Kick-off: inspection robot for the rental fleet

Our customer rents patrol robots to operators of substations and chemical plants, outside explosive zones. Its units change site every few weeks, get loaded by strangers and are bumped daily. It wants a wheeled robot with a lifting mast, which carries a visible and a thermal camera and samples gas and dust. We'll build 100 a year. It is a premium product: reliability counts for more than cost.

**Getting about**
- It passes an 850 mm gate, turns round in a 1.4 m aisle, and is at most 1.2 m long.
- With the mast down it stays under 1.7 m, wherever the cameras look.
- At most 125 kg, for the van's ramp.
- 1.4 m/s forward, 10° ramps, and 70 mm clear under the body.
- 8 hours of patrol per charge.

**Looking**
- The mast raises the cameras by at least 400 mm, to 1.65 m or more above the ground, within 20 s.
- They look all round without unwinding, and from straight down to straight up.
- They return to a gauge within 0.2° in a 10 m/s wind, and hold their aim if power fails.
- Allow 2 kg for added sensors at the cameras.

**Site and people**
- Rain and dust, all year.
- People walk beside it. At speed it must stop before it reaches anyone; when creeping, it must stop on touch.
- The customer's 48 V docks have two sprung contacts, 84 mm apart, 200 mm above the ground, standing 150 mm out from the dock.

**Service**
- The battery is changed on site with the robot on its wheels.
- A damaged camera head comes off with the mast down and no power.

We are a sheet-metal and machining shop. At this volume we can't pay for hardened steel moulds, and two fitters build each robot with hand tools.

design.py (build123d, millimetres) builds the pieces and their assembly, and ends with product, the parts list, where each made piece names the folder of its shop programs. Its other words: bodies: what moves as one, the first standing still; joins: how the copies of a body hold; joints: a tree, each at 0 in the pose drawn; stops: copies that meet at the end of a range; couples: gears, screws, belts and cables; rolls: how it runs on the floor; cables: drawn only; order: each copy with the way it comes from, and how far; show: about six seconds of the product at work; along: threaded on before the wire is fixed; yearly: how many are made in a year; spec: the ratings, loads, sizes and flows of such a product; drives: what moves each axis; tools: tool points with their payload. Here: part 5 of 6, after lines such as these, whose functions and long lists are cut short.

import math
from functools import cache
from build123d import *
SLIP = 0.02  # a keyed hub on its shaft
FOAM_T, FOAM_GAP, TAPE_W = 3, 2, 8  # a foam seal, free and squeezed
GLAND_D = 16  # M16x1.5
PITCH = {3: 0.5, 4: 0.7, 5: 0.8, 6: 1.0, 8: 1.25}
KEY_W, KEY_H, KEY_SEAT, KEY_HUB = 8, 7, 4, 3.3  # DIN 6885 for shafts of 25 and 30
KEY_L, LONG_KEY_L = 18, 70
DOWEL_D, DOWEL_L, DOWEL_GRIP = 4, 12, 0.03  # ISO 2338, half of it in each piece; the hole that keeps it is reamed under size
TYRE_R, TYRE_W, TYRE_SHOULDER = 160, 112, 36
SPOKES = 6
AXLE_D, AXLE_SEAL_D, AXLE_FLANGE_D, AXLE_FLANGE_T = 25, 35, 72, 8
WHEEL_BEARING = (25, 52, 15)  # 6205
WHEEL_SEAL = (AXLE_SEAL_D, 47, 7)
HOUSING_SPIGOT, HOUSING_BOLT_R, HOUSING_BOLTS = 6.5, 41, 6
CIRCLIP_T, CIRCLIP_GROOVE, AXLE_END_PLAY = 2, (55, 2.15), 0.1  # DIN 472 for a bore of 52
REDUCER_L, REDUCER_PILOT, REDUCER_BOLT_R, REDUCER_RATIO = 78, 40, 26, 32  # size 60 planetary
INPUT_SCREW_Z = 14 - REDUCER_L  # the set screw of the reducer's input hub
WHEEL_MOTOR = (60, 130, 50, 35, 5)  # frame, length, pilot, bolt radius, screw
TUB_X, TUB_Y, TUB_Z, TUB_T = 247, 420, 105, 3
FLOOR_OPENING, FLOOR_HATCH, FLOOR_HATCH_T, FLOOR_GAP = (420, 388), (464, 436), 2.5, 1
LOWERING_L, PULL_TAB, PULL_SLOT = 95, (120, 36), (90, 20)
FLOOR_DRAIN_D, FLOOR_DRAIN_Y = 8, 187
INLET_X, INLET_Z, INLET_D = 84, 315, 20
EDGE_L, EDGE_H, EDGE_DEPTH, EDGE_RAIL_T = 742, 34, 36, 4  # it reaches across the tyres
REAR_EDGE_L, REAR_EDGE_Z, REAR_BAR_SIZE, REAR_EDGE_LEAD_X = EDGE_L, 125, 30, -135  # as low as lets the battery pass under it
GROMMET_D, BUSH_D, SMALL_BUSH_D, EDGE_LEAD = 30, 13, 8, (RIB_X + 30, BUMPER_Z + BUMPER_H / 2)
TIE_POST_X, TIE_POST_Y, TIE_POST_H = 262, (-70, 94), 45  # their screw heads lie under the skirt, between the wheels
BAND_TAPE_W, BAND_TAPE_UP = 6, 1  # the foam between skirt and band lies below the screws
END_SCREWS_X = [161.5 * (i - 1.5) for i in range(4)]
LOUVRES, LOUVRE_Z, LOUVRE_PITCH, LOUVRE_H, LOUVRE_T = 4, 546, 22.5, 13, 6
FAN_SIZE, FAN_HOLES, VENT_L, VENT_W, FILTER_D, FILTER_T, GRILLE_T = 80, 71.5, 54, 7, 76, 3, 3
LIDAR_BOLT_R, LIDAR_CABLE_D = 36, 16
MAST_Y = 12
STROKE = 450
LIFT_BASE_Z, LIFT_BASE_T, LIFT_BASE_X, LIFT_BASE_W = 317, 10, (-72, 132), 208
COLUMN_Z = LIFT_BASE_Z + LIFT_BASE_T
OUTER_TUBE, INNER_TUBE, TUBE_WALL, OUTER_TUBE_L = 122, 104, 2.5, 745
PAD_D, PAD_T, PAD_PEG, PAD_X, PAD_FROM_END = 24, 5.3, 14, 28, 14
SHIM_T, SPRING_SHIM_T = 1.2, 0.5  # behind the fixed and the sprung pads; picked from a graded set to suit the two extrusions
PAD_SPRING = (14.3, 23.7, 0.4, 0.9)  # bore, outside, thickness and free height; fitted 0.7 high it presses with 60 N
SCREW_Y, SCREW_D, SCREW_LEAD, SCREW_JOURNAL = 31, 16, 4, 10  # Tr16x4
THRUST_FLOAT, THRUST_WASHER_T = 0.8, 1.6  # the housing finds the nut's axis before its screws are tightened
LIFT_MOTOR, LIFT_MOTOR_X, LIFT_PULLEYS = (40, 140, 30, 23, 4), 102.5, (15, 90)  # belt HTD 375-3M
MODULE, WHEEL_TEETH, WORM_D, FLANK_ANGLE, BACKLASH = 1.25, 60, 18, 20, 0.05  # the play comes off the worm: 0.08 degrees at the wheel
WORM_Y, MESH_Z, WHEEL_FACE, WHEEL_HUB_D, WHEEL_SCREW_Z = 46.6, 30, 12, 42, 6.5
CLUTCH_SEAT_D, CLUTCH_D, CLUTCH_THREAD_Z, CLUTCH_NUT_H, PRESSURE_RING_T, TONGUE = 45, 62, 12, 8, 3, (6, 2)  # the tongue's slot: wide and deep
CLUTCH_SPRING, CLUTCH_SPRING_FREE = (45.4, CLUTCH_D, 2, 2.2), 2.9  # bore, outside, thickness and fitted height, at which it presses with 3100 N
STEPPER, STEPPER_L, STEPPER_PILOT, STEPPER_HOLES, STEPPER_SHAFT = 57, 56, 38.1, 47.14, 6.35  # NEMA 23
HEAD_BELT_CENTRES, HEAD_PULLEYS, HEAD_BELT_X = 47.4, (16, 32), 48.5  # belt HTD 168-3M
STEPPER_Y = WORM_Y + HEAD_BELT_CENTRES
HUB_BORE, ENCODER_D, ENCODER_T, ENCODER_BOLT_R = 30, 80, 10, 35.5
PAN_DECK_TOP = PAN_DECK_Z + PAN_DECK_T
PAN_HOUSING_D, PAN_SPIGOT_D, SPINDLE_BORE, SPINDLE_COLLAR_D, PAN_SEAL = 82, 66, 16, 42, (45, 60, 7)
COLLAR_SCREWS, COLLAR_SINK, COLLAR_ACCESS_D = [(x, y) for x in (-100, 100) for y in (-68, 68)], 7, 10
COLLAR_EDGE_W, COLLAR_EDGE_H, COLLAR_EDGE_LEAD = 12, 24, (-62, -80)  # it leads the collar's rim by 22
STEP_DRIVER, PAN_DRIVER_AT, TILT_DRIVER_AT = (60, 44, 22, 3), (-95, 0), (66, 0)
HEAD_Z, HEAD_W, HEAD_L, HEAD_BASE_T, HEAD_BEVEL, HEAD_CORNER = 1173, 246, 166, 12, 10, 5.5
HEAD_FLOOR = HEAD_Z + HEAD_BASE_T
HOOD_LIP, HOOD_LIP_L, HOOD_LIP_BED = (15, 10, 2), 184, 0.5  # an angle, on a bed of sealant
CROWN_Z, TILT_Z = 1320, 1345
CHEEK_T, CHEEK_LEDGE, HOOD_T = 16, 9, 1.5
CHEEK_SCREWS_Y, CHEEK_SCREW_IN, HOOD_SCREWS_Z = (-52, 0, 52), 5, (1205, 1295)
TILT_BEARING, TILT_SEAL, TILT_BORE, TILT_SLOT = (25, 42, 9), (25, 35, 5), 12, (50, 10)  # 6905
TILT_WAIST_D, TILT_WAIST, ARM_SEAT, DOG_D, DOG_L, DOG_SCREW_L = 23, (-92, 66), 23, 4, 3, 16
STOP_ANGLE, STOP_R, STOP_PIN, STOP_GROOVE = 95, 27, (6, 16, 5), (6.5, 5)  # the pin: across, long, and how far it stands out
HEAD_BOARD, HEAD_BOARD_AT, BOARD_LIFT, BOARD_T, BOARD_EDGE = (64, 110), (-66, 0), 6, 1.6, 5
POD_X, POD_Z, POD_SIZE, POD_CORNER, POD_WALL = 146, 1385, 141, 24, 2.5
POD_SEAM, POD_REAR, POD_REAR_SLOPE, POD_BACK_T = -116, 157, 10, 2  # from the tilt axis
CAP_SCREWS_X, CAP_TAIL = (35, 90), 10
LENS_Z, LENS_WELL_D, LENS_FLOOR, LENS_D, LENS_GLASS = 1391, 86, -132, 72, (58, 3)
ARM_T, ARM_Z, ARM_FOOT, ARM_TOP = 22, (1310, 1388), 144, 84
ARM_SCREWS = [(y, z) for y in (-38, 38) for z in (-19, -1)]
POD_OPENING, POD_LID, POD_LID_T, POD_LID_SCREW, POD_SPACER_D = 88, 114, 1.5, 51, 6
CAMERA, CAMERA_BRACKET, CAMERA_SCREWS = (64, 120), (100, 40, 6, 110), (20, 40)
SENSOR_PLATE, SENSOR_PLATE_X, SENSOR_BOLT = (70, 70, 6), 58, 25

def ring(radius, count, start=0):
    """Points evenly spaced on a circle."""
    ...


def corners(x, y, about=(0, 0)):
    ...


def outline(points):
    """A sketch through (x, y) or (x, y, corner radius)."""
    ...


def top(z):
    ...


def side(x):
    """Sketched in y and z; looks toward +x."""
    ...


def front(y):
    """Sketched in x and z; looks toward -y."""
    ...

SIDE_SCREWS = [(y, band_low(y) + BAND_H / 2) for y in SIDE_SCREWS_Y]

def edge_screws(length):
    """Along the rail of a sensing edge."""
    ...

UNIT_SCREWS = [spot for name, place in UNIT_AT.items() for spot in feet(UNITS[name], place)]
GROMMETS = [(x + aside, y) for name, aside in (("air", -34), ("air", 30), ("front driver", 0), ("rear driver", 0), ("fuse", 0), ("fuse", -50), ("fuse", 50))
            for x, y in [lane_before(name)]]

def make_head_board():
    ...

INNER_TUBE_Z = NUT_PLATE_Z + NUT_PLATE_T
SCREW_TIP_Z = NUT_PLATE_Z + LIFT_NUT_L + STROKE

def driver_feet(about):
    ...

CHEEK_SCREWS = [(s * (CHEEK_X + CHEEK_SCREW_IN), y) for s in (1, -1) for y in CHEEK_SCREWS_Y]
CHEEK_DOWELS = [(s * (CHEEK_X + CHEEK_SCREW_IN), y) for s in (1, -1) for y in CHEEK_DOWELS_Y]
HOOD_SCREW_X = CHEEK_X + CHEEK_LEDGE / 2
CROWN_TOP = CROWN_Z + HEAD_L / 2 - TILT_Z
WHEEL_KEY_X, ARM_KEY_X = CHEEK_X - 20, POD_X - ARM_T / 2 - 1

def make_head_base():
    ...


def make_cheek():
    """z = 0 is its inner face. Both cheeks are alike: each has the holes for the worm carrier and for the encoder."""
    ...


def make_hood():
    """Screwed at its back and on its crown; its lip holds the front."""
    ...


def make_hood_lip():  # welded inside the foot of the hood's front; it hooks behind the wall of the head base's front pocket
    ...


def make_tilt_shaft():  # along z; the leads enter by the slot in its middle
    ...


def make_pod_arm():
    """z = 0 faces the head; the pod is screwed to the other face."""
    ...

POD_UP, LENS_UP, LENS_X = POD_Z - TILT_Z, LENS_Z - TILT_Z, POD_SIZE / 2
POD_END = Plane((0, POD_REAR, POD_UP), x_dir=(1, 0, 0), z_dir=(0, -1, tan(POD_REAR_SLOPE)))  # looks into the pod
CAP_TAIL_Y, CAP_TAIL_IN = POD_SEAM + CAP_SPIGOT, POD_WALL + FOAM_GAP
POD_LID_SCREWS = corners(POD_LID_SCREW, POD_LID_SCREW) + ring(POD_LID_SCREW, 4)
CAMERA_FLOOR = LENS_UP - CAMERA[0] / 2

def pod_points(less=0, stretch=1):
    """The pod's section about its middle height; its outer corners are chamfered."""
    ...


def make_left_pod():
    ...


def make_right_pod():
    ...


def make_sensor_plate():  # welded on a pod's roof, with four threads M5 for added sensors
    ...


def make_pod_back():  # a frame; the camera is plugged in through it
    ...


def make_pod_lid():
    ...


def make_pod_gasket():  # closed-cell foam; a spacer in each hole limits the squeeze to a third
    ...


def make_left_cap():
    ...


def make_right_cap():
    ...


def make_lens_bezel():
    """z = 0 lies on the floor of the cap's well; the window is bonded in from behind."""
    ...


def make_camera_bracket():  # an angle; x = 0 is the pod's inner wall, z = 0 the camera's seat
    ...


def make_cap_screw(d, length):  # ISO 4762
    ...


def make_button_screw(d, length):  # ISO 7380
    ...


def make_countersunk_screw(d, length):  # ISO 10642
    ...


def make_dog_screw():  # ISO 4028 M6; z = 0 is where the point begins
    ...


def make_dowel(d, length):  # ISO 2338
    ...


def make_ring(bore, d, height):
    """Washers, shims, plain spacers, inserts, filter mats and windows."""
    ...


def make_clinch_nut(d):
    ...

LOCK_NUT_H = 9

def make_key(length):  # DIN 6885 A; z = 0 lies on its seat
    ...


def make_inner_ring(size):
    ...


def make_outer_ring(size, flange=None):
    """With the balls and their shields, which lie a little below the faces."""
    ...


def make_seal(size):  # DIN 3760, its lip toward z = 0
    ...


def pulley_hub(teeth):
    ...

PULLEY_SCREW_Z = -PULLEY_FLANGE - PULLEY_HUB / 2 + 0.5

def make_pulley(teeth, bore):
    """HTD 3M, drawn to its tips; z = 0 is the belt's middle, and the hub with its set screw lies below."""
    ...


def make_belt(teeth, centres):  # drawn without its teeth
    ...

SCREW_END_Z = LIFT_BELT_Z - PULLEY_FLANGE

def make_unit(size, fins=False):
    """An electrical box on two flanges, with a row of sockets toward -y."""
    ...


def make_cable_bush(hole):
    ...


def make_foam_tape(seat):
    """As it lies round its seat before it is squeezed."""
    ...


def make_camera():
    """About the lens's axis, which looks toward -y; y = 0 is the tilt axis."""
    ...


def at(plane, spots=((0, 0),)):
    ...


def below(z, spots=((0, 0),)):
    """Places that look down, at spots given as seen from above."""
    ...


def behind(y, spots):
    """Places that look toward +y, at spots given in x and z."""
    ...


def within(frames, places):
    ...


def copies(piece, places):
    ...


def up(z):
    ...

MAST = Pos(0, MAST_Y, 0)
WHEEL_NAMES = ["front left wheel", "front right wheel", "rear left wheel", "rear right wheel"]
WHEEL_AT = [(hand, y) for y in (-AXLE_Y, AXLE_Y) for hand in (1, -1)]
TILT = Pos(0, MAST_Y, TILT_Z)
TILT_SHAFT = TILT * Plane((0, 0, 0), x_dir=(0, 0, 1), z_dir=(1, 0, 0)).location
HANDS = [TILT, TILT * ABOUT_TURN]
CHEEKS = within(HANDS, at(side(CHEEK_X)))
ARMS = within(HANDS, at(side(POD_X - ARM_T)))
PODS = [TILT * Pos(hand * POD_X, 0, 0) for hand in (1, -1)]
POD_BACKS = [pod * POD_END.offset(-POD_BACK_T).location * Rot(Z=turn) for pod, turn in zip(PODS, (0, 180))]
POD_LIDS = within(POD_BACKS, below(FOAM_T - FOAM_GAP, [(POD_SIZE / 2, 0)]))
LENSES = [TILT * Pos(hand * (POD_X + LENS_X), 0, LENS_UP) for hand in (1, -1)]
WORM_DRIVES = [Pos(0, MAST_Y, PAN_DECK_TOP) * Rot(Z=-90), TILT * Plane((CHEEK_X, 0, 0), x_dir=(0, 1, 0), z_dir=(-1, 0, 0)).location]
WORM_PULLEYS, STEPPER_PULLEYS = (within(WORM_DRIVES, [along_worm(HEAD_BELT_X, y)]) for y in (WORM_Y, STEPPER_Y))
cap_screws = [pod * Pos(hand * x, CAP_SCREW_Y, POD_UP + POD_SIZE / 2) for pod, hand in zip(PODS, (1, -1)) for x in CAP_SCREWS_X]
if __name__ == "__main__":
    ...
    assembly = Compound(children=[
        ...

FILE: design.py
        *copies(make_pulley(HEAD_PULLEYS[0], STEPPER_SHAFT), STEPPER_PULLEYS),  # Stepper pulley
        *copies(make_belt(HEAD_PULLEYS, HEAD_BELT_CENTRES), within(WORM_PULLEYS, [Rot(Z=-90)])),  # Head belt
        *copies(make_unit(STEP_DRIVER), [MAST * Pos(*PAN_DRIVER_AT, PAN_DECK_TOP) * Rot(Z=90), MAST * Pos(*TILT_DRIVER_AT, HEAD_FLOOR) * Rot(Z=-90)]),  # Stepper driver
        *copies(make_cap_screw(4, 10), within([MAST], at(top(PAN_DECK_TOP + 3), driver_feet(PAN_DRIVER_AT)) + at(top(HEAD_FLOOR + 3), driver_feet(TILT_DRIVER_AT)))),  # Stepper driver screw
        MAST * Pos(0, 0, HEAD_Z) * make_head_base(),  # Head base-1
        MAST * Pos(*HEAD_BOARD_AT, HEAD_FLOOR + BOARD_LIFT) * make_head_board(),  # Head board-1
        *copies(make_cheek(), CHEEKS),  # Cheek
        *copies(make_cap_screw(5, 20), within([MAST], below(HEAD_Z + 6, CHEEK_SCREWS))),  # Cheek screw
        *copies(make_dowel(DOWEL_D, DOWEL_L), within([MAST], at(top(HEAD_FLOOR - DOWEL_L / 2), CHEEK_DOWELS))),  # Cheek dowel
        TILT * make_hood(),  # Hood-1
        *copies(make_button_screw(3, 8), behind(MAST_Y + HEAD_L / 2, [(s * HOOD_SCREW_X, z) for s in (1, -1) for z in HOOD_SCREWS_Z])),  # Hood screw
        *copies(make_button_screw(3, 8), within(HANDS, [Pos(HOOD_SCREW_X, 0, CROWN_TOP)])),  # Crown screw
        MAST * Pos(0, HOOD_T - HEAD_L / 2, HEAD_FLOOR + HOOD_LIP_BED) * make_hood_lip(),  # Hood lip-1
        *copies(make_inner_ring(TILT_BEARING), CHEEKS),  # Tilt bearing inner
        *copies(make_outer_ring(TILT_BEARING), CHEEKS),  # Tilt bearing outer
        *copies(make_seal(TILT_SEAL), within(CHEEKS, up(CHEEK_T - TILT_SEAL[2]))),  # Tilt seal
        TILT_SHAFT * make_tilt_shaft(),  # Tilt shaft-1
        *copies(make_key(KEY_L), within([TILT_SHAFT], at(side(HUB_BORE / 2 - KEY_SEAT), [(0, WHEEL_KEY_X)]) + at(side(ARM_SEAT / 2 - KEY_SEAT), [(0, ARM_KEY_X), (0, -ARM_KEY_X)]))),  # Tilt key
        *copies(make_pod_arm(), ARMS),  # Pod arm
        *copies(make_dog_screw(), within(ARMS, at(front((SLIP - ARM_SEAT) / 2), [(0, ARM_T / 2)]))),  # Arm set screw
        *copies(make_dowel(*STOP_PIN[:2]), within(ARMS, at(top(-STOP_PIN[2]), [(0, STOP_R)]))),  # Stop pin
        *copies(make_cap_screw(5, 25), within(ARMS, below(6, ARM_SCREWS))),  # Arm screw
        PODS[0] * make_left_pod(),  # Left pod-1
        PODS[1] * make_right_pod(),  # Right pod-1
        *copies(make_sensor_plate(), [pod * Pos(hand * SENSOR_PLATE_X, 0, POD_UP + POD_SIZE / 2) for pod, hand in zip(PODS, (1, -1))]),  # Sensor plate
        *copies(make_pod_back(), POD_BACKS),  # Pod back
        *copies(make_clinch_nut(3), within(POD_BACKS, at(top(POD_BACK_T), [(x + POD_SIZE / 2, y) for x, y in POD_LID_SCREWS]))),  # Pod nut
        *copies(make_pod_gasket(), POD_LIDS),  # Pod gasket
        *copies(make_ring(3.2, POD_SPACER_D, FOAM_GAP), within(POD_LIDS, at(top(FOAM_T - FOAM_GAP), POD_LID_SCREWS))),  # Pod spacer
        *copies(make_pod_lid(), within(POD_LIDS, up(FOAM_T))),  # Pod lid
        *copies(make_button_screw(3, 8), within(POD_LIDS, at(top(FOAM_T + POD_LID_T), POD_LID_SCREWS))),  # Pod lid screw

        PODS[0] * make_left_cap(),  # Left cap-1
        PODS[1] * make_right_cap(),  # Right cap-1
        *copies(make_foam_tape(outline(pod_points(CAP_TAIL_IN))), [pod * front(CAP_TAIL_Y + CAP_TAIL - 1).location * Pos(0, POD_UP) * Rot(Z=turn) for pod, turn in zip(PODS, (0, 180))]),  # Cap tape
        *copies(make_ring(3, 4, -4), within(cap_screws, up(-POD_WALL - 0.25))),  # Cap insert
        *copies(make_countersunk_screw(3, 8), cap_screws),  # Cap screw
        *copies(make_lens_bezel(), within(LENSES, at(front(LENS_FLOOR)))),  # Lens bezel
        LENSES[0] * front(LENS_FLOOR - 1).location * make_ring(0, LENS_GLASS[0], -LENS_GLASS[1]),  # Glass window-1
        LENSES[1] * front(LENS_FLOOR - 1).location * make_ring(0, LENS_GLASS[0], -LENS_GLASS[1]),  # Germanium window-1
        *copies(make_camera_bracket(), within(HANDS, [Pos(POD_X + POD_WALL, 0, CAMERA_FLOOR)])),  # Camera bracket
        *copies(make_cable_bush(BUSH_D), within(HANDS, at(side(POD_X + POD_WALL + CAMERA_BRACKET[2])))),  # Cable bush
        LENSES[0] * make_camera(),  # Zoom camera-1
        LENSES[1] * make_camera(),  # Thermal camera-1
        *copies(make_cap_screw(3, 12), within(LENSES, below(-CAMERA[0] / 2 - CAMERA_BRACKET[2], corners(*CAMERA_SCREWS)))),  # Camera screw
    ])


# ================================================================ the product
X, Y, Z = [1, 0, 0], [0, 1, 0], [0, 0, 1]
RIGHT, FORE, DOWN = [-1, 0, 0], [0, -1, 0], [0, 0, -1]
BLACK, WHITE, SILVER, STEEL = "#232323 paint", "#e9eaec paint", "aluminium", "stainless steel"
AL, SHEET_AL, EXTRUDED_AL = "aluminium 6061-T6", "aluminium 5052-H32", "aluminium 6063-T6"
STAINLESS, ACETAL = "stainless steel 303", "acetal (POM)"


def each(name, count, first=1):
    return [f"{name}-{i}" for i in range(first, first + count)]


def share(name, count, unit):
    """The copies that belong to one of several like units, which are counted from 1."""
    return each(name, count, count * (unit - 1) + 1)


def one(*names, number=1):
    return [f"{name}-{number}" for name in names]


def made(material, finish, *names, **more):
    return {name: {"folder": name.lower().replace(" ", "_"), "material": material, "finish": finish, **more} for name in names}


def standard(size, *names, finish=STEEL):
    return {name: {"bought": size, "finish": finish} for name in names}


def unit(name, bought, finish, grams, **more):
    return {name: {"bought": bought, "finish": finish, "grams": grams, **more}}


def thread(d, z0, z1, spots=((0, 0),), pitch=None, male=False):
    return [{"male": male, "d": d, "pitch": pitch or PITCH[d], "from": [x, y, z0], "to": [x, y, z1]} for x, y in spots]


def bearing(name, bought, grams):
    return unit(f"{name} inner", bought, "steel", round(0.3 * grams)) | unit(f"{name} outer", bought, "steel", round(0.7 * grams))


def pulley(name, teeth, grams):
    hole = {"male": False, "d": 4, "pitch": PITCH[4], "from": [pulley_hub(teeth) / 2, 0, PULLEY_SCREW_Z], "to": [3, 0, PULLEY_SCREW_Z]}
    return unit(name, f"timing pulley HTD 3M, {teeth} teeth, for a belt of 9", SILVER, grams, material="aluminium", threads=[hole])


def seal(name, size, grams):
    return unit(name, "shaft seal DIN 3760 {} x {} x {}".format(*size), "black rubber", grams, material="rubber NBR")


def put(names, way=None, travel=None, **more):
    return {"put": [names] if isinstance(names, str) else names, **({"from": way, "travel": travel} if way else {}), **more}


def group(name, *steps):
    return {"group": name, "steps": list(steps)}


def times(way, factor):
    return [factor * v for v in way]


def join(kind, firsts, seconds):
    """Joins copies pair by pair, or each of the first to a single one."""
    firsts = [firsts] if isinstance(firsts, str) else firsts
    seconds = [seconds] * len(firsts) if isinstance(seconds, str) else seconds
    return [[a, b, kind] for a, b in zip(firsts, seconds)]


LIDS = one("Front lid", "Rear lid")


def on_lid_of(lid_name, name, spots):
    return [f"{name}-{i}" for i, (_, y) in enumerate(spots, 1) if LIDS[y > 0] == lid_name]


def rings(name, number):
    return one(f"{name} inner", f"{name} outer", number=number)


WHEEL_MOTOR_NAME = "servo motor 48 V 400 W 1.27 N m 3000 rpm, 60 frame, with spring brake and encoder"
REDUCER_NAME = f"planetary reducer size 60, {REDUCER_RATIO}:1, 44 N m"
LIFT_MOTOR_NAME = "servo motor 48 V 100 W 0.32 N m 3000 rpm, 40 frame, with spring brake and encoder"
LEAD_SCREW_NAME = "lead screw Tr16x4 with machined ends and flanged bronze nut"
STEPPER_NAME = "stepper motor NEMA 23, 24 V 2.8 A 1.2 N m"
ENCODER_NAME = "absolute ring encoder 5 V, 19 bit, bore 30"
SLIP_RING_NAME = "capsule slip ring, 18 ways of 2 A, with Ethernet"
LIDAR_NAME = "lidar 12 V 8 W, 16 lines, 30 m, with two zone outputs"
STOP_NAME = "emergency stop button 22 mm, two break contacts"
EDGE_NAME, REAR_EDGE_NAME = (f"{colour} safety sensing edge {EDGE_H} x {EDGE_DEPTH} on its rail, {length} long"
                             for colour, length in (("yellow", EDGE_L), ("black", REAR_EDGE_L)))
LOUVRE_NAMES = ["First louvre", "Second louvre", "Third louvre", "Fourth louvre"]

pieces = {
    **made(SHEET_AL, BLACK, "Tub", "Front plate", "Rear plate", "Skirt", "Arch lip", "Mudguard", "Tub rib", "Doubler", "Floor hatch", "Plug bracket"),
    **made(EXTRUDED_AL, BLACK, "Side rail", "Front rib", "Rear bar", "Rear strut", "Crossmember", "Hatch skid"),
    **made("PA12", BLACK, "Nose"),
    **made(SHEET_AL, "#77746f paint", "Bumper bar"),
    **made(EXTRUDED_AL, "#77746f paint", "Bumper post", "Bumper rail", "Bumper strut", "Bumper spacer"),
    **made(STAINLESS, STEEL, "Spindle", "Tilt shaft", "Seal sleeve", "Pan spacer", "Wheel spacer", "Axle spacer", "Clutch hub"),
    **made("stainless steel 304", STEEL, "Pressure ring"),
    **made("phenolic laminate", "black plastic", "Contact block"),
    **made("acrylic", "clear", "Coil tube"),
    **made(ACETAL, "white plastic", "Guide pad", "Top stop"),
    **made("brass C260", "nickel", "Charge contact"),
    **made(AL, "black anodised aluminium", "Axle housing", "Lens bezel", "Lidar pedestal"),
    **made(AL, SILVER, "Motor plate", "Column cap", "Lift base", "Nut plate", "Thrust housing", "Mast flange", "Pan deck", "Pan housing", "Worm carrier"),
    **made("steel C45", "zinc steel", "Axle"),
    **made("aluminium A356", SILVER, "Rim"),
    **made(SHEET_AL, SILVER, "Wiper clamp", "Front lid", "Rear lid", "Slip ring plate"),
    **made("foam", "black foam", "Floor gasket", "Hatch gasket", "Column seal", "Pod gasket"),
    **made("ABS", "white plastic", "Hatch frame"),
    **made(EXTRUDED_AL, SILVER, "Outer tube", "Inner tube", "Camera bracket"),
    **made("ABS", WHITE, "Side band", "End band", "Left panel", "Right panel", "Rear panel", "Rear sill", "Deck cover", "Fascia", "Collar"),
    **made("acrylic", "#343436 plastic", "Side window", *LOUVRE_NAMES, "Rear louvre"),
    **made("acrylic", "#16303c plastic", "Visor", "Lamp bezel"),
    **made("acrylic", "#1cb8ff plastic", "Lamp diffuser"),
    **made("acrylic", "#121212 plastic", "Tower strip"),
    **made("resin", "#d5e4ec plastic", "Shoulder reflector"),
    **made("ABS", "#1670c0 paint", "Plinth"),
    **made(SHEET_AL, WHITE, "Tower", "Tower back", "Tower foot", "Tower lid", "Hood", "Pod back", "Pod lid", "Front hatch", "Rear hatch"),
    **made("rubber EPDM", "black rubber", "Wiper"),
    **made("PA12", WHITE, "Left cap", "Right cap"),
    **made("alloy steel 42CrMo4", "steel", "Worm"),
    **made(AL, WHITE, "Head base", "Cheek", "Pod arm"),
    **made(EXTRUDED_AL, WHITE, "Left pod", "Right pod", "Tower curb", "Hood lip", "Sensor plate"),
    **made("FR4", "green", "Lamp board", "Base board", "Head board"),
    **standard("CLINCH M3", "Board nut", "Pod nut"),
    **standard("CLINCH M4", "Unit nut", "Plug nut"),
    **standard("CLINCH M5", "Band nut", "Lid nut", "Block nut", "Floor nut"),
    **standard("CLINCH M6", "Crossmember nut", "Lowering nut"),
    **standard("STUD M4x12", "Guard stud"),
    **standard("STUD M6x15", "Battery stud"),
    **standard("INSERT M4x6", "Nose insert", "Rear insert", finish="brass"),
    **standard("INSERT M3x4", "Cap insert", "Hatch insert", "Lamp insert", finish="brass"),
    **standard("ISO4762 M3x6", "Slip ring screw", "Lamp board screw"),
    **standard("ISO4762 M3x12", "Board screw", "Camera screw"),
    **standard("ISO4762 M4x8", "Unit screw", "Speaker screw", "Grille screw", "Plug screw"),
    **standard("ISO4762 M4x10", "Nose screw", "Stepper driver screw"),
    **standard("ISO4762 M4x14", "Carrier screw"),
    **standard("ISO4762 M4x16", "Tilt encoder screw", "Stepper screw"),
    **standard("ISO4762 M4x20", "Pan encoder screw", "Thrust housing screw"),
    **standard("ISO4762 M4x25", "Lift motor screw"),
    **standard("ISO4762 M4x30", "Fan screw"),
    **standard("ISO4762 M5x8", "Lid screw"),
    **standard("ISO4762 M5x14", "Reducer screw"),
    **standard("ISO4762 M5x16", "Block screw", "Wheel motor screw"),
    **standard("ISO4762 M5x20", "Lift nut screw", "Cheek screw", "Pan deck screw"),
    **standard("ISO4762 M5x25", "Lidar screw", "Arm screw"),
    **standard("ISO4762 M5x30", "Tower screw"),
    **standard("ISO4762 M5x65", "Collar screw"),
    **standard("ISO4762 M6x16", "Strut screw", "Rear strut screw"),
    **standard("ISO4762 M6x20", "Top stop screw", "Lift base screw"),
    **standard("ISO4762 M6x25", "Housing screw", "Outer tube screw", "Nut plate screw", "Flange screw"),
    **standard("ISO4762 M8x70", "Bumper bolt"),
    **standard("ISO7380 M3x8", "Hood screw", "Crown screw", "Pod lid screw"),
    **standard("ISO7380 M4x8", "Rear edge screw", "Knob screw", "Wiper screw"),
    **standard("ISO7380 M4x10", "Edge screw"),
    **standard("ISO7380 M4x16", "Column cap screw"),
    **standard("ISO7380 M5x10", "Floor screw", "Tie post screw"),
    **standard("ISO7380 M5x12", "Band screw"),
    **standard("ISO10642 M3x6", "Hatch screw"),
    **standard("ISO10642 M3x8", "Cap screw"),
    **standard("ISO10642 M4x16", "Motor plate screw"),
    **standard("ISO10642 M4x20", "Pan housing screw"),
    **standard("ISO10642 M5x35", "Contact screw", finish="brass"),
    **standard(f"ISO4017 M6x{LOWERING_L}", "Lowering screw"),
    **standard("ISO4026 M3x8", "Mesh screw"),
    **standard("ISO4026 M4x5", "Pulley screw"),
    **standard("ISO4026 M5x6", "Input screw"),
    **standard("ISO4026 M5x8", "Worm wheel screw"),
    **standard("ISO4026 M6x25", "Wheel stud"),
    **standard("ISO4032 M5", "Contact nut", finish="brass"),
    **standard("ISO10511 M4", "Guard nut", "Lift motor nut"),
    **standard("ISO7040 M6", "Wheel nut", "Battery nut"),
    **standard("ISO4035 M8x1", "Limit sensor nut"),
    **standard("ISO7089 M4", "Motor washer"),
    **standard("ISO7089 M5", "Deck washer", "Floor washer"),
    **standard("DIN137 M5", "Lug washer"),
    **standard(f"ISO2338 {DOWEL_D}x{DOWEL_L}", "Carrier dowel", "Cheek dowel"),
    **standard("ISO2338 {}x{}".format(*STOP_PIN), "Stop pin"),
    **standard("GLAND M16", "Cable gland", finish="grey plastic"),
    **standard("DIN6799 6", "Worm clip"),
    **bearing("Axle bearing", "ball bearing 6205-2RS, 25 x 52 x 15", 128),
    **bearing("Thrust bearing", "angular contact ball bearing 7200, 10 x 30 x 9", 30),
    **bearing("Pan bearing", "ball bearing 6007-2RS, 35 x 62 x 14", 155),
    **bearing("Tilt bearing", "ball bearing 6905-2RS, 25 x 42 x 9", 42),
    **bearing("Worm bearing", "flanged ball bearing F608-2Z, 8 x 22 x 7", 13),
    **seal("Axle seal", WHEEL_SEAL, 12), **seal("Pan seal", PAN_SEAL, 15), **seal("Tilt seal", TILT_SEAL, 5),
    **unit("Axle nut", "slotted shaft nut with nylon locking ring GUK 5, M25x1.5", "steel", 30, material="steel", threads=thread(AXLE_D, 0, LOCK_NUT_H, pitch=1.5)),
    **unit("Spindle nut", "slotted shaft nut with nylon locking ring GUK 6, M30x1.5", "steel", 60, material="steel", threads=thread(HUB_BORE, 0, LOCK_NUT_H, pitch=1.5)),
    **unit("Thrust nut", "slotted shaft nut with nylon locking ring GUK 0, M10x0.75", "steel", 16, material="steel", threads=thread(SCREW_JOURNAL, 0, LOCK_NUT_H, pitch=0.75)),
    **unit("Clutch nut", "slotted nut DIN 70852, M45x1.5", "steel", 80, material="steel", threads=thread(CLUTCH_SEAT_D, 0, CLUTCH_NUT_H, pitch=1.5)),
    **unit("Clutch spring", "disc spring for a slip hub, {} x {} x {}, free height {}".format(*CLUTCH_SPRING[:3], CLUTCH_SPRING_FREE), "steel", 22, material="spring steel"),
    **unit("Axle circlip", f"circlip DIN 472, {WHEEL_BEARING[1]} x {CIRCLIP_T}", "blackened steel", 8, material="spring steel", flexible=True),
    **unit("Spindle key", f"parallel key DIN 6885 A 8 x 7 x {LONG_KEY_L}", "steel", 30, material="steel"),
    **unit("Tilt key", f"parallel key DIN 6885 A 8 x 7 x {KEY_L}", "steel", 7, material="steel"),
    **unit("Band washer", "cup washer M5, 18 across, with a shoulder 8 x 5 and a rubber pad, captive on its screw", STEEL, 3, material="stainless steel"),
    **unit("Arm set screw", f"set screw with dog point ISO 4028 M6x{DOG_SCREW_L}", STEEL, 2, material="stainless steel", threads=thread(6, DOG_SCREW_L - DOG_L, 0, male=True)),
    **unit("Thrust washer", f"heavy washer DIN 7349, 4.3 x 12 x {THRUST_WASHER_T}", STEEL, 1.2, material="stainless steel"),
    **unit("Lowering washer", f"washer 6.4 x 12 x {FLOOR_GAP}", STEEL, 0.6, material="stainless steel"),
    **unit("Contact washer", "wide washer ISO 7093, 5.3 x 15", "brass", 1.5, material="brass"),
    **unit("Contact sleeve", "brass spacer 5.3 x 10 x 13", "brass", 6, material="brass"),
    **unit("Cable lug", "crimped cable lug M5 for 6 mm2", "tin", 3, material="copper"),
    **unit("Tie post", f"cable tie post 12 x {TIE_POST_H}, M5", "black plastic", 5, material="PA6", threads=thread(5, 0, 10)),
    **unit("Hatch knob", "mushroom knob 26, M4", "white plastic", 5, material="PA6", threads=thread(4, 0, 8)),
    **unit("Worm wheel", f"throated bronze worm wheel, module {MODULE}, {WHEEL_TEETH} teeth, right hand, plain bore {CLUTCH_SEAT_D}", "bronze", 200, material="phosphor bronze"),
    **unit("Top stop washer", "wide washer ISO 7093, 6.4 x 18", STEEL, 3, material="stainless steel"),
    **unit("Pad shim", f"shim DIN 988, {PAD_PEG} x 20 x {SHIM_T}", STEEL, 1.4, material="stainless steel"),
    **unit("Spring shim", f"shim DIN 988, {PAD_PEG} x 20 x {SPRING_SHIM_T}", STEEL, 0.6, material="stainless steel"),
    **unit("Pad spring", "disc spring for bearing preload, {} x {} x {}".format(*PAD_SPRING), "steel", 0.9, material="spring steel", flexible=True),
    **unit("Sealing washer", "bonded sealing washer M5, steel with an EPDM lip", STEEL, 0.4, material="stainless steel"),
    **unit("Cable bush", f"cable bush for a hole of {BUSH_D}", "black rubber", 0.7, material="rubber EPDM"),
    **unit("Lidar bush", f"cable bush for a hole of {LIDAR_CABLE_D}", "black rubber", 1, material="rubber EPDM"),
    **unit("Blanking plug", f"blanking plug for a hole of {COLLAR_ACCESS_D}", "white rubber", 0.8, material="rubber EPDM"),
    **unit("Small bush", f"cable bush for a hole of {SMALL_BUSH_D}", "black rubber", 0.4, material="rubber EPDM"),
    **unit("Slip ring coupling", "rubber sleeve 7.5 x 16.5 x 7", "black rubber", 1.4, material="rubber EPDM"),
    **unit("Collar tape", "self-adhesive EPDM foam tape 8 x 3, 900 long", "black foam", 3, material="foam"),
    **unit("Cap tape", "self-adhesive EPDM foam tape 8 x 3, 510 long", "black foam", 2, material="foam"),
    **unit("Band tape", f"self-adhesive EPDM foam tape {BAND_TAPE_W} x {FOAM_T} with a slip film, 3020 long", "black foam", 8, material="foam"),
    **unit("Floor drain", f"duckbill drain for a hole of {FLOOR_DRAIN_D}", "black rubber", 0.5, material="rubber EPDM"),
    **unit("Filter mat", "filter mat for a fan of 80", "black foam", 0.5, material="foam"),
    **unit("Filter grille", f"filter retaining grille {FAN_SIZE} x {FAN_SIZE}", "black plastic", 11, material="PA6"),
    **unit("Gland nut", "gland nut M16x1.5", "nickel", 3, material="brass", threads=thread(GLAND_D, 0, 3, pitch=1.5)),
    **unit("Board spacer", "nylon spacer 3.2 x 6 x 6", "white plastic", 0.2, material="PA6"),
    **unit("Pod spacer", f"nylon spacer 3.2 x {POD_SPACER_D} x {FOAM_GAP}", "white plastic", 0.05, material="PA6"),
    **unit("Panel nut", "panel nut M22x1", "black plastic", 3, material="PA6", threads=thread(22, 0, 5, pitch=1)),
    **unit("Inlet nut", "panel nut M20x1.5", "black plastic", 2, material="PA6", threads=thread(INLET_D, 0, 5, pitch=1.5)),
    **unit("Grommet", "grommet for a hole of 30", "black rubber", 4, material="rubber EPDM"),
    **unit("Buffer", "rubber buffer 20 x 40 with stud M6", "black rubber", 22, material="rubber NR", threads=thread(6, 0, -LIFT_BASE_T, male=True)),
    **unit("Tyre", "ribbed flat-free tyre 320 x 112 of microcellular rubber", "#1b1b1b rubber", 2100, material="rubber NR"),
    **unit("Wheel motor", WHEEL_MOTOR_NAME, "black paint", 1450),
    **unit("Wheel motor rotor", WHEEL_MOTOR_NAME, "steel", 350),
    **unit("Reducer case", REDUCER_NAME, SILVER, 680, threads=thread(5, 0, -10, ring(REDUCER_BOLT_R, 4, 45)) + thread(5, -REDUCER_L, 12 - REDUCER_L, ring(WHEEL_MOTOR[3], 4, 45))),
    **unit("Reducer output", REDUCER_NAME, "steel", 330),
    **unit("Reducer input", REDUCER_NAME, "steel", 90, threads=[{"male": False, "d": 5, "pitch": PITCH[5], "from": [13, 0, INPUT_SCREW_Z], "to": [7, 0, INPUT_SCREW_Z]}]),
    **unit("Lift motor", LIFT_MOTOR_NAME, "black paint", 590),
    **unit("Lift motor rotor", LIFT_MOTOR_NAME, "steel", 110),
    **unit("Lead screw", LEAD_SCREW_NAME, "steel", 630, material="steel", threads=thread(SCREW_JOURNAL, LIFT_BASE_Z - SCREW_END_Z, COLUMN_Z + 2 - SCREW_END_Z, pitch=0.75, male=True) + thread(6, SCREW_TIP_Z - SCREW_END_Z, SCREW_TIP_Z - SCREW_END_Z - 14)),
    **unit("Lift nut", LEAD_SCREW_NAME, "bronze", 200, material="bronze"),
    **pulley("Screw pulley", LIFT_PULLEYS[1], 185), **pulley("Lift motor pulley", LIFT_PULLEYS[0], 8),
    **pulley("Worm pulley", HEAD_PULLEYS[1], 30), **pulley("Stepper pulley", HEAD_PULLEYS[0], 9),
    **unit("Lift belt", "timing belt HTD 375-3M-9", "black rubber", 8, material="rubber CR"),
    **unit("Head belt", "timing belt HTD 168-3M-9", "black rubber", 4, material="rubber CR"),
    **unit("Stepper", STEPPER_NAME, "black paint", 520, threads=thread(4, 0, -8, corners(STEPPER_HOLES / 2, STEPPER_HOLES / 2))),
    **unit("Stepper rotor", STEPPER_NAME, "steel", 180),
    **unit("Encoder", ENCODER_NAME, "black anodised aluminium", 70),
    **unit("Encoder ring", ENCODER_NAME, "steel", 40),
    **unit("Slip ring", SLIP_RING_NAME, "black plastic", 30),
    **unit("Slip ring rotor", SLIP_RING_NAME, "black plastic", 15),
    **unit("Limit sensor", "inductive proximity sensor M8x1, 24 V, 3 mm on aluminium", "nickel", 15, threads=thread(8, 22, -TUBE_WALL - 4.5, pitch=1, male=True)),
    **unit("Battery", "battery pack LiFePO4 48 V 40 Ah with protection circuit, thermistor, charge gauge on CAN and a blind-mate socket", "#2a4f8a plastic", 17500),
    **unit("Battery plug", "floating blind-mate plug 58 V 75 A, with charging, CAN and pilot contacts", "black plastic", 70),
    **unit("Wheel driver", "dual servo driver 48 V, 2 x 30 A peak, CAN, with a 24 V logic input, safe torque off and torque limit, encoder outputs, brake outputs and a brake release input", "black anodised aluminium", 600),
    **unit("Lift driver", "servo driver 48 V, 10 A peak, CAN, with a 24 V logic input, safe torque off and a brake output", "black anodised aluminium", 260),
    **unit("Stepper driver", "stepper driver 24 V 3 A, RS-485, with encoder input", "black plastic", 70),
    **unit("Converter 24 V", "DC converter 48 V to 24 V, 10 A", SILVER, 330),
    **unit("Converter 12 V", "DC converter 48 V to 12 V, 10 A", SILVER, 330),
    **unit("Air sensor box", "gas and dust sensor unit 12 V 3 W, with a port and a pump for each, RS-485", "grey plastic", 450),
    **unit("Safety relay", "programmable safety relay 24 V with 24 safe inputs, speed monitoring of four encoders, delayed outputs, contactor feedback and manual reset", "yellow plastic", 350),
    **unit("Inertial unit", "inertial measuring unit 12 V, CAN", "orange plastic", 45),
    **unit("Computer", "fanless industrial computer 12 V 35 W", "black anodised aluminium", 1300),
    **unit("Ethernet hub", "industrial Ethernet hub 12 V, 5 ports, one of them feeding 12 V", "dark grey paint", 180),
    **unit("Radio", "wireless bridge 12 V 5 W with inner antennas", "dark grey paint", 180),
    **unit("Contactor", "DC contactor 48 V 100 A, coil 24 V, with precharge circuit and mirror contact", "black plastic", 230),
    **unit("Terminal block", "distribution terminal block 58 V 60 A with a fuse for each branch", "grey plastic", 300),
    **unit("Junction box", "junction box with two Ethernet couplers and terminals for 12 V, 24 V and signals", "grey plastic", 110),
    **unit("Fuse holder", "fuse holder with fuse 60 A 58 V", "black plastic", 50),
    **unit("Main switch", "battery isolator switch 48 V 100 A", "red plastic", 110, threads=thread(22, 0, -15, pitch=1, male=True)),
    **unit("Charge socket", "charging socket 58 V 20 A with cap", "black plastic", 40, threads=thread(22, 0, -15, pitch=1, male=True)),
    **unit("Charge guard", "charging diode module 58 V 25 A with fuse 30 A, which reports dock voltage and current on CAN", "black anodised aluminium", 130),
    **unit("Reset button", "push button 22 mm, one make contact", "#1f56b4 plastic", 30, threads=thread(22, 0, -15, pitch=1, male=True)),
    **unit("Brake release", "key switch 22 mm, two make contacts and one positively opened break contact", "black plastic", 40, threads=thread(22, 0, -15, pitch=1, male=True)),
    **unit("Stop button", STOP_NAME, "black plastic", 45, threads=thread(22, 0, -15, pitch=1, male=True)),
    **unit("Stop button head", STOP_NAME, "#b81414 plastic", 20),
    **unit("Lidar", LIDAR_NAME, "#141414 plastic", 620, threads=thread(5, 0, 12, ring(LIDAR_BOLT_R, 3, 90))),
    **unit("Lidar cap", LIDAR_NAME, "#d9d9d9 paint", 220),
    **unit("Ultrasonic sensor", "safety ultrasonic range sensor 12 V, 0.1 to 2 m, beam 60 x 20 degrees, with a zone output", "#8f958f paint", 10),
    **unit("Rear sonar", "safety ultrasonic range sensor 12 V, 0.1 to 1.5 m, beam 120 x 60 degrees, RS-485, with a zone output", "#8f958f paint", 10),
    **unit("Dust inlet", "open dust sampling inlet M20x1.5 with rain shield and hose barb", "#1a1a1a plastic", 12, material="PA6", threads=thread(INLET_D, 0, -16, pitch=1.5, male=True)),
    **unit("Air inlet", "gas sampling inlet M20x1.5 with filter and hose barb", "#1a1a1a plastic", 12, material="PA6", threads=thread(INLET_D, 0, -16, pitch=1.5, male=True)),
    **unit("Air outlet", "air outlet M20x1.5 with filter and hose barb", "#1a1a1a plastic", 12, material="PA6", threads=thread(INLET_D, 0, -16, pitch=1.5, male=True)),
    **unit("Sensing edge", EDGE_NAME, "#d6a832 rubber", 440, material="rubber EPDM"),
    **unit("Edge rail", EDGE_NAME, "black anodised aluminium", 264, material="aluminium", threads=thread(4, 0, EDGE_RAIL_T, [(x, 0) for x in edge_screws(EDGE_L)])),
    **unit("Rear edge", REAR_EDGE_NAME, "black rubber", 440, material="rubber EPDM"),
    **unit("Rear edge rail", REAR_EDGE_NAME, "black anodised aluminium", 264, material="aluminium", threads=thread(4, 0, EDGE_RAIL_T, [(x, 0) for x in edge_screws(REAR_EDGE_L)])),
    **unit("Collar edge", f"self-adhesive safety sensing edge {COLLAR_EDGE_W} x {COLLAR_EDGE_H}, made up as a frame", "black rubber", 110, material="rubber EPDM"),
    **unit("Fan", "fan 80 x 25, 12 V 2 W", "black plastic", 80),
    **unit("Speaker", "speaker 80 mm, 8 ohm 10 W", "black plastic", 190),
    **unit("Light bar", "LED light bar 12 V 2 W", "white plastic", 30),
    **unit("Glass window", "window 58 x 3, coated glass", "clear", 20, material="glass"),
    **unit("Germanium window", "window 58 x 3, coated germanium", "#1c1620 plastic", 42, material="glass"),
    **unit("Zoom camera", "zoom camera module 12 V 6 W, 2560 x 1440", "#141414 paint", 420, threads=thread(3, -CAMERA[0] / 2, 8 - CAMERA[0] / 2, corners(*CAMERA_SCREWS))),
    **unit("Thermal camera", "thermal camera module 12 V 4 W, 640 x 512", "#141414 paint", 420, threads=thread(3, -CAMERA[0] / 2, 8 - CAMERA[0] / 2, corners(*CAMERA_SCREWS))),
}

# ---------------------------------------------------------------- what moves, and what holds together
CLUTCH = ["Clutch hub", "Worm wheel", "Pressure ring", "Clutch spring", "Clutch nut"]
bodies = {
    "chassis": ["Tub-1"],
    "lift screw": [*one("Lead screw", "Top stop", "Top stop washer", "Top stop screw", "Thrust nut", "Screw pulley", "Pulley screw"), *each("Thrust bearing inner", 2)],
    "lift rotor": [*one("Lift motor rotor", "Lift motor pulley"), "Pulley screw-2"],
    "mast": [*one("Inner tube", "Nut plate", "Lift nut", "Pan deck", "Pan housing", "Encoder", "Slip ring plate", "Slip ring", "Collar", "Pan seal",
                  "Collar tape", "Gland nut", "Mast flange", "Collar edge"), "Cable gland-2", *each("Small bush", 4), *each("Sealing washer", 4), *each("Pad shim", 4),
             *each("Spring shim", 4), *each("Pad spring", 4), *each("Flange screw", 4),
             *each("Guide pad", 8), *each("Nut plate screw", 4), *each("Lift nut screw", 4), *each("Pan deck screw", 4), *each("Pan housing screw", 4),
             *each("Pan bearing outer", 2), *each("Pan encoder screw", 4), *each("Slip ring screw", 3), *each("Collar screw", 4), *each("Blanking plug", 4)],
    "head": [*one("Head base", "Spindle", "Spindle key", "Spindle nut", "Pan spacer", "Wheel spacer", "Seal sleeve", *CLUTCH, "Worm wheel screw",
                  "Encoder ring", "Slip ring rotor", "Slip ring coupling", "Head board", "Hood", "Hood lip"), "Encoder-2", *each("Pan bearing inner", 2), *each("Cheek", 2),
             *each("Cheek screw", 6), *each("Cheek dowel", 4), *each("Hood screw", 4), *each("Tilt bearing outer", 2), *each("Tilt seal", 2), *each("Tilt encoder screw", 4),
             *each("Crown screw", 2), *share("Board spacer", 4, 2), *share("Board screw", 4, 2)],
    "pods": [*one("Tilt shaft", "Left pod", "Right pod", "Left cap", "Right cap", "Glass window", "Germanium window", "Zoom camera", "Thermal camera"),
             *one(*CLUTCH, "Worm wheel screw", "Encoder ring", number=2), *each("Tilt key", 3), *each("Tilt bearing inner", 2), *each("Pod arm", 2),
             *each("Arm set screw", 2), *each("Arm screw", 8), *each("Pod back", 2), *each("Cap insert", 4), *each("Cap screw", 4),
             *each("Lens bezel", 2), *each("Camera bracket", 2), *each("Camera screw", 8), *each("Cable bush", 2), *each("Cap tape", 2),
             *each("Stop pin", 2), *each("Sensor plate", 2), *each("Pod nut", 16), *each("Pod gasket", 2), *each("Pod spacer", 16), *each("Pod lid", 2), *each("Pod lid screw", 16)],
}
joints = [
    {"name": "lift", "type": "slide", "on": "chassis", "moves": "mast", "at": [0, MAST_Y, INNER_TUBE_Z], "axis": Z, "range": [0, STROKE]},
    {"name": "pan", "type": "hinge", "on": "mast", "moves": "head", "at": [0, MAST_Y, HEAD_Z], "axis": Z},
    {"name": "tilt", "type": "hinge", "on": "head", "moves": "pods", "at": [0, MAST_Y, TILT_Z], "axis": X, "range": [-90, 90]},
    {"name": "lift screw", "type": "hinge", "on": "chassis", "moves": "lift screw", "at": [0, MAST_Y + SCREW_Y, COLUMN_Z], "axis": Z},
    {"name": "lift rotor", "type": "hinge", "on": "chassis", "moves": "lift rotor", "at": [LIFT_MOTOR_X, MAST_Y + SCREW_Y, COLUMN_Z], "axis": Z},
]
couples = [
    {"follows": "lift screw", "drive": "lift", "ratio": -360 / SCREW_LEAD, "between": ["Lead screw-1", "Lift nut-1"], "unit": True},
    {"follows": "lift rotor", "drive": "lift screw", "between": ["Lift motor pulley-1", "Screw pulley-1"], "belt": "Lift belt-1"},
]
# Lift: 0.32 N m x 6 on a lead of 4 at 30% gives 900 N. Pan and tilt: 0.5 N m running x 120 at 35% gives 21 N m.
# The clutches slip at that peak of 20 N m, so neither a hand on a pod nor a stalled stepper puts more than 530 N on a worm's bearing (690 N) and clip (1100 N).
# The encoders sit on the output shafts, so the aim is known after a slip.
# Wheels: 1.27 N m x 32 at 90% gives 36 N m; the driver holds the peak to the reducer's 70.
# Both worm meshes are packed with synthetic gear grease, and run shut in, under the collar and the hood; the grease is not drawn
# The drives name their full ratings; the limits under which the safety relay lets them work stand with the stop circuit
drives = [
    {"joint": "lift", "by": ["Lift motor-1", "Lift motor rotor-1"], "rated": 800, "peak": 2000, "speed": 33, "brake": True},
    {"joint": "pan", "by": ["Stepper-1", "Stepper rotor-1"], "rated": 10, "peak": 20, "speed": 40},
    {"joint": "tilt", "by": ["Stepper-2", "Stepper rotor-2"], "rated": 10, "peak": 20, "speed": 12},
]
# Screws, studs and plain nuts are set with thread locker, which also seals those that pass an outer wall, save those that carry current,
# touch ABS or hold a hatch; no join names it
# Non-setting sealant, not drawn, lies under the axle housings, nose, contact block, plinth, tower, lidar pedestal, wiper clamp, cheeks, hood and pod arms
joins = [
    # TIG seams and stitch welds
    *join("weld", [*one("Front plate", "Rear plate", "Skirt"), *each("Side rail", 2), *each("Mudguard", 4), *each("Tub rib", 8), *each("Doubler", 4),
                   *each("Crossmember", 2)], "Tub-1"),
    *join("weld", each("Hatch skid", 2), "Floor hatch-1"), *join("weld", each("Rear strut", 4), "Rear bar-1"),
    *join("weld", one("Plug bracket", "Tower curb", "Hood lip"), ["Crossmember-2", "Tower lid-1", "Hood-1"]),
    *join("weld", [*one("Front plate", "Rear plate"), *each("Arch lip", 4)], "Skirt-1"),
    *join("weld", each("Bumper spacer", 4), ["Bumper post-2"] * 2 + ["Bumper post-1"] * 2),
    *join("weld", each("Arch lip", 4), each("Mudguard", 4)),
    *join("weld", each("Front rib", 2), "Front plate-1"),
    *join("weld", each("Bumper post", 2) + each("Bumper strut", 2), "Bumper bar-1"), *join("weld", each("Bumper post", 2), "Bumper rail-1"),
    *join("weld", one("Tower back", "Tower foot", "Tower lid"), "Tower-1"),
    *join("weld", each("Pod back", 2) + each("Sensor plate", 2), one("Left pod", "Right pod") * 2),
    *join("press", each("Band nut", 18) + each("Lid nut", 8), "Skirt-1"),
    *join("press", each("Crossmember nut", 8), each("Crossmember", 2) * 4), *join("press", each("Pod nut", 8), "Pod back-1"), *join("press", each("Pod nut", 8, 9), "Pod back-2"),
    *join("press", each("Floor nut", 8) + each("Lowering nut", 4), "Tub-1"), *join("press", each("Block nut", 2) + each("Guard stud", 2), "Rear plate-1"),
    *join("press", each("Battery stud", 4), "Floor hatch-1"), *join("press", each("Board nut", 4), "Front lid-1"), *join("press", each("Plug nut", 2), "Plug bracket-1"),
    *[pair for name in LIDS for pair in join("press", on_lid_of(name, "Unit nut", UNIT_SCREWS), name)],
    *join("press", each("Lamp insert", 8), "Fascia-1"), *join("press", each("Hatch insert", 8), "Hatch frame-1"), *join("press", each("Hatch insert", 8, 9), "Hatch frame-2"),
    *join("press", each("Nose insert", 4), "Nose-1"), *join("press", each("Rear insert", 16), "Rear panel-1"),
    *join("press", each("Cap insert", 2), "Left cap-1"), *join("press", each("Cap insert", 2, 3), "Right cap-1"),
    # pins, bearings, seals and soft parts
    *join("press", each("Carrier dowel", 4), ["Pan deck-1"] * 2 + ["Cheek-1"] * 2), *join("press", each("Cheek dowel", 4), "Head base-1"), *join("press", each("Stop pin", 2), each("Pod arm", 2)),
    *join("press", each("Filter mat", 3), "Rear panel-1"), *join("press", each("Small bush", 7), ["Pan deck-1"] * 4 + one("Rear plate", "Rear bar", "Front plate")), *join("press", "Lidar bush-1", "Front hatch-1"),
    *join("press", each("Blanking plug", 4), "Collar-1"), *join("press", each("Floor drain", 2), "Floor hatch-1"),
    *join("press", one("Spindle", "Slip ring rotor"), "Slip ring coupling-1"),
    *join("press", each("Thrust bearing inner", 2), "Lead screw-1"), *join("press", each("Thrust bearing outer", 2), "Thrust housing-1"),
    *join("press", each("Cable bush", 2), one("Left pod", "Right pod")), *join("press", each("Cable bush", 2), each("Camera bracket", 2)),
    *join("press", each("Pan bearing inner", 2), "Spindle-1"),
    *join("press", each("Pan bearing outer", 2), "Pan housing-1"),
    *join("press", each("Tilt bearing inner", 2), "Tilt shaft-1"),
    *join("press", each("Tilt bearing outer", 2) + each("Tilt seal", 2), each("Cheek", 2) * 2),
    *[pair for name in LIDS for pair in join("snap", on_lid_of(name, "Grommet", GROMMETS), name)],
    # retaining compound
    *join("glue", each("Encoder ring", 2), one("Spindle", "Tilt shaft")),
    # the ABS shell is bonded with gap-filling methacrylate; acrylic, glass and rubber with silicone; foam and the light bar are self-adhesive
    *join("glue", each("Side band", 2), one("Left panel", "Right panel")),
    *join("glue", [*one("Left panel", "Right panel", "Deck cover", "End band", "Visor"), *each("Lamp bezel", 2)], "Fascia-1"),
    *join("glue", [*one("Left panel", "Right panel", "Rear panel"), *each("Shoulder reflector", 2), *each("Hatch frame", 2)], "Deck cover-1"),
    *join("glue", [*one("Left panel", "Right panel", "Rear sill"), *each("Rear louvre", LOUVRES)], "Rear panel-1"),
    *join("glue", "End band-2", "Rear sill-1"),
    *join("glue", one("Side window", *LOUVRE_NAMES), "Left panel-1"), *join("glue", one("Side window", *LOUVRE_NAMES, number=2), "Right panel-1"),
    *join("glue", each("Lamp diffuser", 2), each("Lamp bezel", 2)),
    *join("glue", one("Tower strip", "Light bar", "Column seal", "Coil tube"), one("Tower", "Tower strip", "Column cap", "Lift base")),
    *join("glue", each("Lens bezel", 2), one("Left cap", "Right cap")), *join("glue", one("Glass window", "Germanium window"), each("Lens bezel", 2)),
    *join("glue", each("Ultrasonic sensor", 2), "Nose-1"), *join("glue", each("Rear sonar", 2), "Rear plate-1"), *join("glue", "Pan seal-1", "Collar-1"),
    *join("glue", "Collar edge-1", "Pan deck-1"), *join("glue", each("Pod gasket", 2), each("Pod lid", 2)),
    # each tyre is bonded to its rim's bare seat with two-part polyurethane: 0.4 MPa on 43800 mm2 holds 1490 N m
    *join("glue", each("Tyre", 4), each("Rim", 4)),
    *join("glue", ["Band tape-1", *each("Hatch gasket", 2)], ["Skirt-1", *each("Hatch frame", 2)]),
    *join("glue", [*one("Floor gasket", "Collar tape"), *each("Cap tape", 2)], one("Floor hatch", "Pan deck", "Left cap", "Right cap")),
]

for n, (name, (hand, y)) in enumerate(zip(WHEEL_NAMES, WHEEL_AT), 1):
    rotor, place = f"{name} rotor", [hand * TUB_X, y, TYRE_R]
    bodies[name] = [*one("Rim", "Tyre", "Axle", "Axle spacer", "Axle nut", "Reducer output", number=n), *share("Axle bearing inner", 2, n),
                    *share("Wheel stud", SPOKES, n), *share("Wheel nut", SPOKES, n)]
    bodies[rotor] = one("Wheel motor rotor", "Reducer input", "Input screw", number=n)
    joints += [{"name": body, "type": "hinge", "on": "chassis", "moves": body, "at": place, "axis": X} for body in (name, rotor)]
    couples.append({"follows": rotor, "drive": name, "ratio": REDUCER_RATIO, "between": one("Reducer input", "Reducer output", number=n), "unit": True})
    drives.append({"joint": name, "by": one("Wheel motor", "Wheel motor rotor", number=n), "rated": 36, "peak": 70, "speed": 562, "brake": True})
    joins += [*join("press", share("Axle bearing inner", 2, n), f"Axle-{n}"),
              *join("press", [*share("Axle bearing outer", 2, n), f"Axle seal-{n}"], f"Axle housing-{n}"), *join("snap", f"Axle circlip-{n}", f"Axle housing-{n}")]

for n, (axis, carrier, frame, way) in enumerate(zip(("pan", "tilt"), ("mast", "head"), WORM_DRIVES, (FORE, Y)), 1):
    worm, rotor = f"{axis} worm", f"{axis} rotor"
    bodies[carrier] += [*one("Worm carrier", "Stepper", "Head belt", "Stepper driver", "Mesh screw", number=n), *share("Carrier screw", 4, n), *share("Carrier dowel", 2, n),
                        *share("Stepper screw", 4, n), *share("Motor washer", 4, n + 1), *share("Worm bearing outer", 2, n), *share("Stepper driver screw", 2, n)]
    bodies[worm] = [*one("Worm", "Worm pulley", number=n), f"Pulley screw-{n + 2}", *share("Worm bearing inner", 2, n), *share("Worm clip", 2, n)]
    bodies[rotor] = [*one("Stepper rotor", "Stepper pulley", number=n), f"Pulley screw-{n + 4}"]
    joints += [{"name": body, "type": "hinge", "on": carrier, "moves": body, "at": list((frame * Pos(0, y, MESH_Z)).position), "axis": way}
               for body, y in ((worm, WORM_Y), (rotor, STEPPER_Y))]
    couples += [{"follows": worm, "drive": axis, "ratio": WHEEL_TEETH * (1 if axis == "pan" else -1), "between": one("Worm", "Worm wheel", number=n)},
                {"follows": rotor, "drive": worm, "between": one("Stepper pulley", "Worm pulley", number=n), "belt": f"Head belt-{n}"}]
    joins += [*join("press", share("Worm bearing inner", 2, n), f"Worm-{n}"), *join("press", share("Worm bearing outer", 2, n), f"Worm carrier-{n}"),
              *join("snap", share("Worm clip", 2, n), f"Worm-{n}")]


# ---------------------------------------------------------------- order of assembly
def drive_steps(n):
    """One wheel's gearmotor from inside the tub, and its axle unit from outside."""
    out = times(X, WHEEL_AT[n - 1][0])
    back = times(out, -1)
    return [
        group(f"gearmotor {n}", put(one("Reducer case", "Reducer output", "Reducer input", number=n)), put(f"Motor plate-{n}", out, 45),
              put(share("Reducer screw", 4, n), out, 20), put(one("Wheel motor", "Wheel motor rotor", number=n), back, 35), put(share("Wheel motor screw", 4, n), back, 20),
              put(f"Input screw-{n}", times(Y, out[0]), 30)),
        put(f"@gearmotor {n}", path=[times(back, 28), times(Z, 350)]), put(share("Motor plate screw", 2, n), out, 20),
        group(f"axle unit {n}", put(f"Axle housing-{n}"), put(rings("Axle bearing", 2 * n), back, 75), put(f"Axle seal-{n}", out, 12),
              group(f"hub {n}", put(f"Axle-{n}"), put(share("Wheel stud", SPOKES, n), out, 30)), put(f"@hub {n}", out, 80),
              put(f"Axle spacer-{n}", back, 60), put(rings("Axle bearing", 2 * n - 1), back, 40), put(f"Axle circlip-{n}", back, 25), put(f"Axle nut-{n}", back, 25)),
        put(f"@axle unit {n}", out, 60), put(share("Housing screw", HOUSING_BOLTS, n), out, 28)]


def wheel_steps(n):
    out = times(X, WHEEL_AT[n - 1][0])
    return [group(f"wheel {n}", put(f"Rim-{n}"), put(f"Tyre-{n}", out, 120)), put(f"@wheel {n}", out, 150), put(share("Wheel nut", SPOKES, n), out, 15)]


def clutch_steps(n, normal):
    """The clutch is built on the bench, and its nut is set against a torque wrench."""
    hub, *stack = one(*CLUTCH, number=n)
    return group(f"clutch {n}", put(hub), *[put(name, times(normal, -1), 40) for name in stack])


def worm_steps(n, along, toward, normal):
    """along: the worm's axis; toward: from the wheel to the worm; normal: away from the carrier's seat."""
    back = times(along, -1)
    return [
        group(f"worm unit {n}", put(f"Worm carrier-{n}"), put(f"Worm-{n}", along, 100), put(rings("Worm bearing", 2 * n - 1), along, 35),
              put(rings("Worm bearing", 2 * n), back, 20), put(share("Worm clip", 2, n), normal, 15),
              put(one("Stepper", "Stepper rotor", number=n), back, 40), put(share("Motor washer", 4, n + 1), along, 5), put(share("Stepper screw", 4, n), along, 20)),
        put(f"@worm unit {n}", toward, 120), put(share("Carrier dowel", 2, n), normal, 15), put(f"Mesh screw-{n}", times(toward, -1), 12), put(share("Carrier screw", 4, n), normal, 18),
        put(one("Worm pulley", "Stepper pulley", number=n), along, 25), put([f"Pulley screw-{n + 2}", f"Pulley screw-{n + 4}"], normal, 12),
        put(f"Head belt-{n}", in_place="wound")]


def pod_steps(n, hand, camera, window):
    """With the pod on its shaft, the camera's lead is drawn through, small plug first, and plugged in by the open back."""
    out = X if n == 1 else RIGHT
    back = times(out, -1)
    return [
        put(f"Tilt key-{n + 1}", Z, 15),
        group(f"pod {n}", put(f"{hand} pod-1"), put(f"Sensor plate-{n}", Z, 20), group(f"frame {n}", put(f"Pod back-{n}"), put(share("Pod nut", 8, n), list(POD_END.z_dir), 10)), put(f"@frame {n}", Y, 20),
              group(f"camera {n}", put(f"Camera bracket-{n}"), put(camera, Z, 20), put(share("Camera screw", 4, n), DOWN, 15)), put(f"@camera {n}", FORE, 200),
              put(f"Cable bush-{n}", path=[times(out, 12), times(FORE, 140)]), put(f"Pod arm-{n}", back, 20), put(share("Arm screw", 4, n), back, 35), put(f"Stop pin-{n}", back, 15),
              group(f"cap {n}", put(f"{hand} cap-1"), put(share("Cap insert", 2, n), Z, 10), put(f"Cap tape-{n}", in_place="wound"),
                    group(f"window {n}", put(f"Lens bezel-{n}"), put(window, Y, 10)), put(f"@window {n}", FORE, 35)),
              put(f"@cap {n}", FORE, 50), put(share("Cap screw", 2, n), Z, 12)),
        put(f"@pod {n}", out, 40), put(f"Arm set screw-{n}", DOWN, 30),
        group(f"lid {n}", put(f"Pod lid-{n}"), put(f"Pod gasket-{n}", list(POD_END.z_dir), 10), put(share("Pod spacer", 8, n), list(POD_END.z_dir), 10)),
        put(f"@lid {n}", list(-POD_END.z_dir), 15), put(share("Pod lid screw", 8, n), list(-POD_END.z_dir), 12)]


BAND_WAYS = [X] * len(SIDE_SCREWS) + [RIGHT] * len(SIDE_SCREWS) + [FORE] * len(END_SCREWS_X) + [Y] * len(END_SCREWS_X)


def band_steps(n):
    """A band screw goes in with its washer on it."""
    way = BAND_WAYS[n - 1]
    return [group(f"band screw {n}", put(f"Band screw-{n}"), put(f"Band washer-{n}", times(way, -1), 15)), put(f"@band screw {n}", way, 18)]
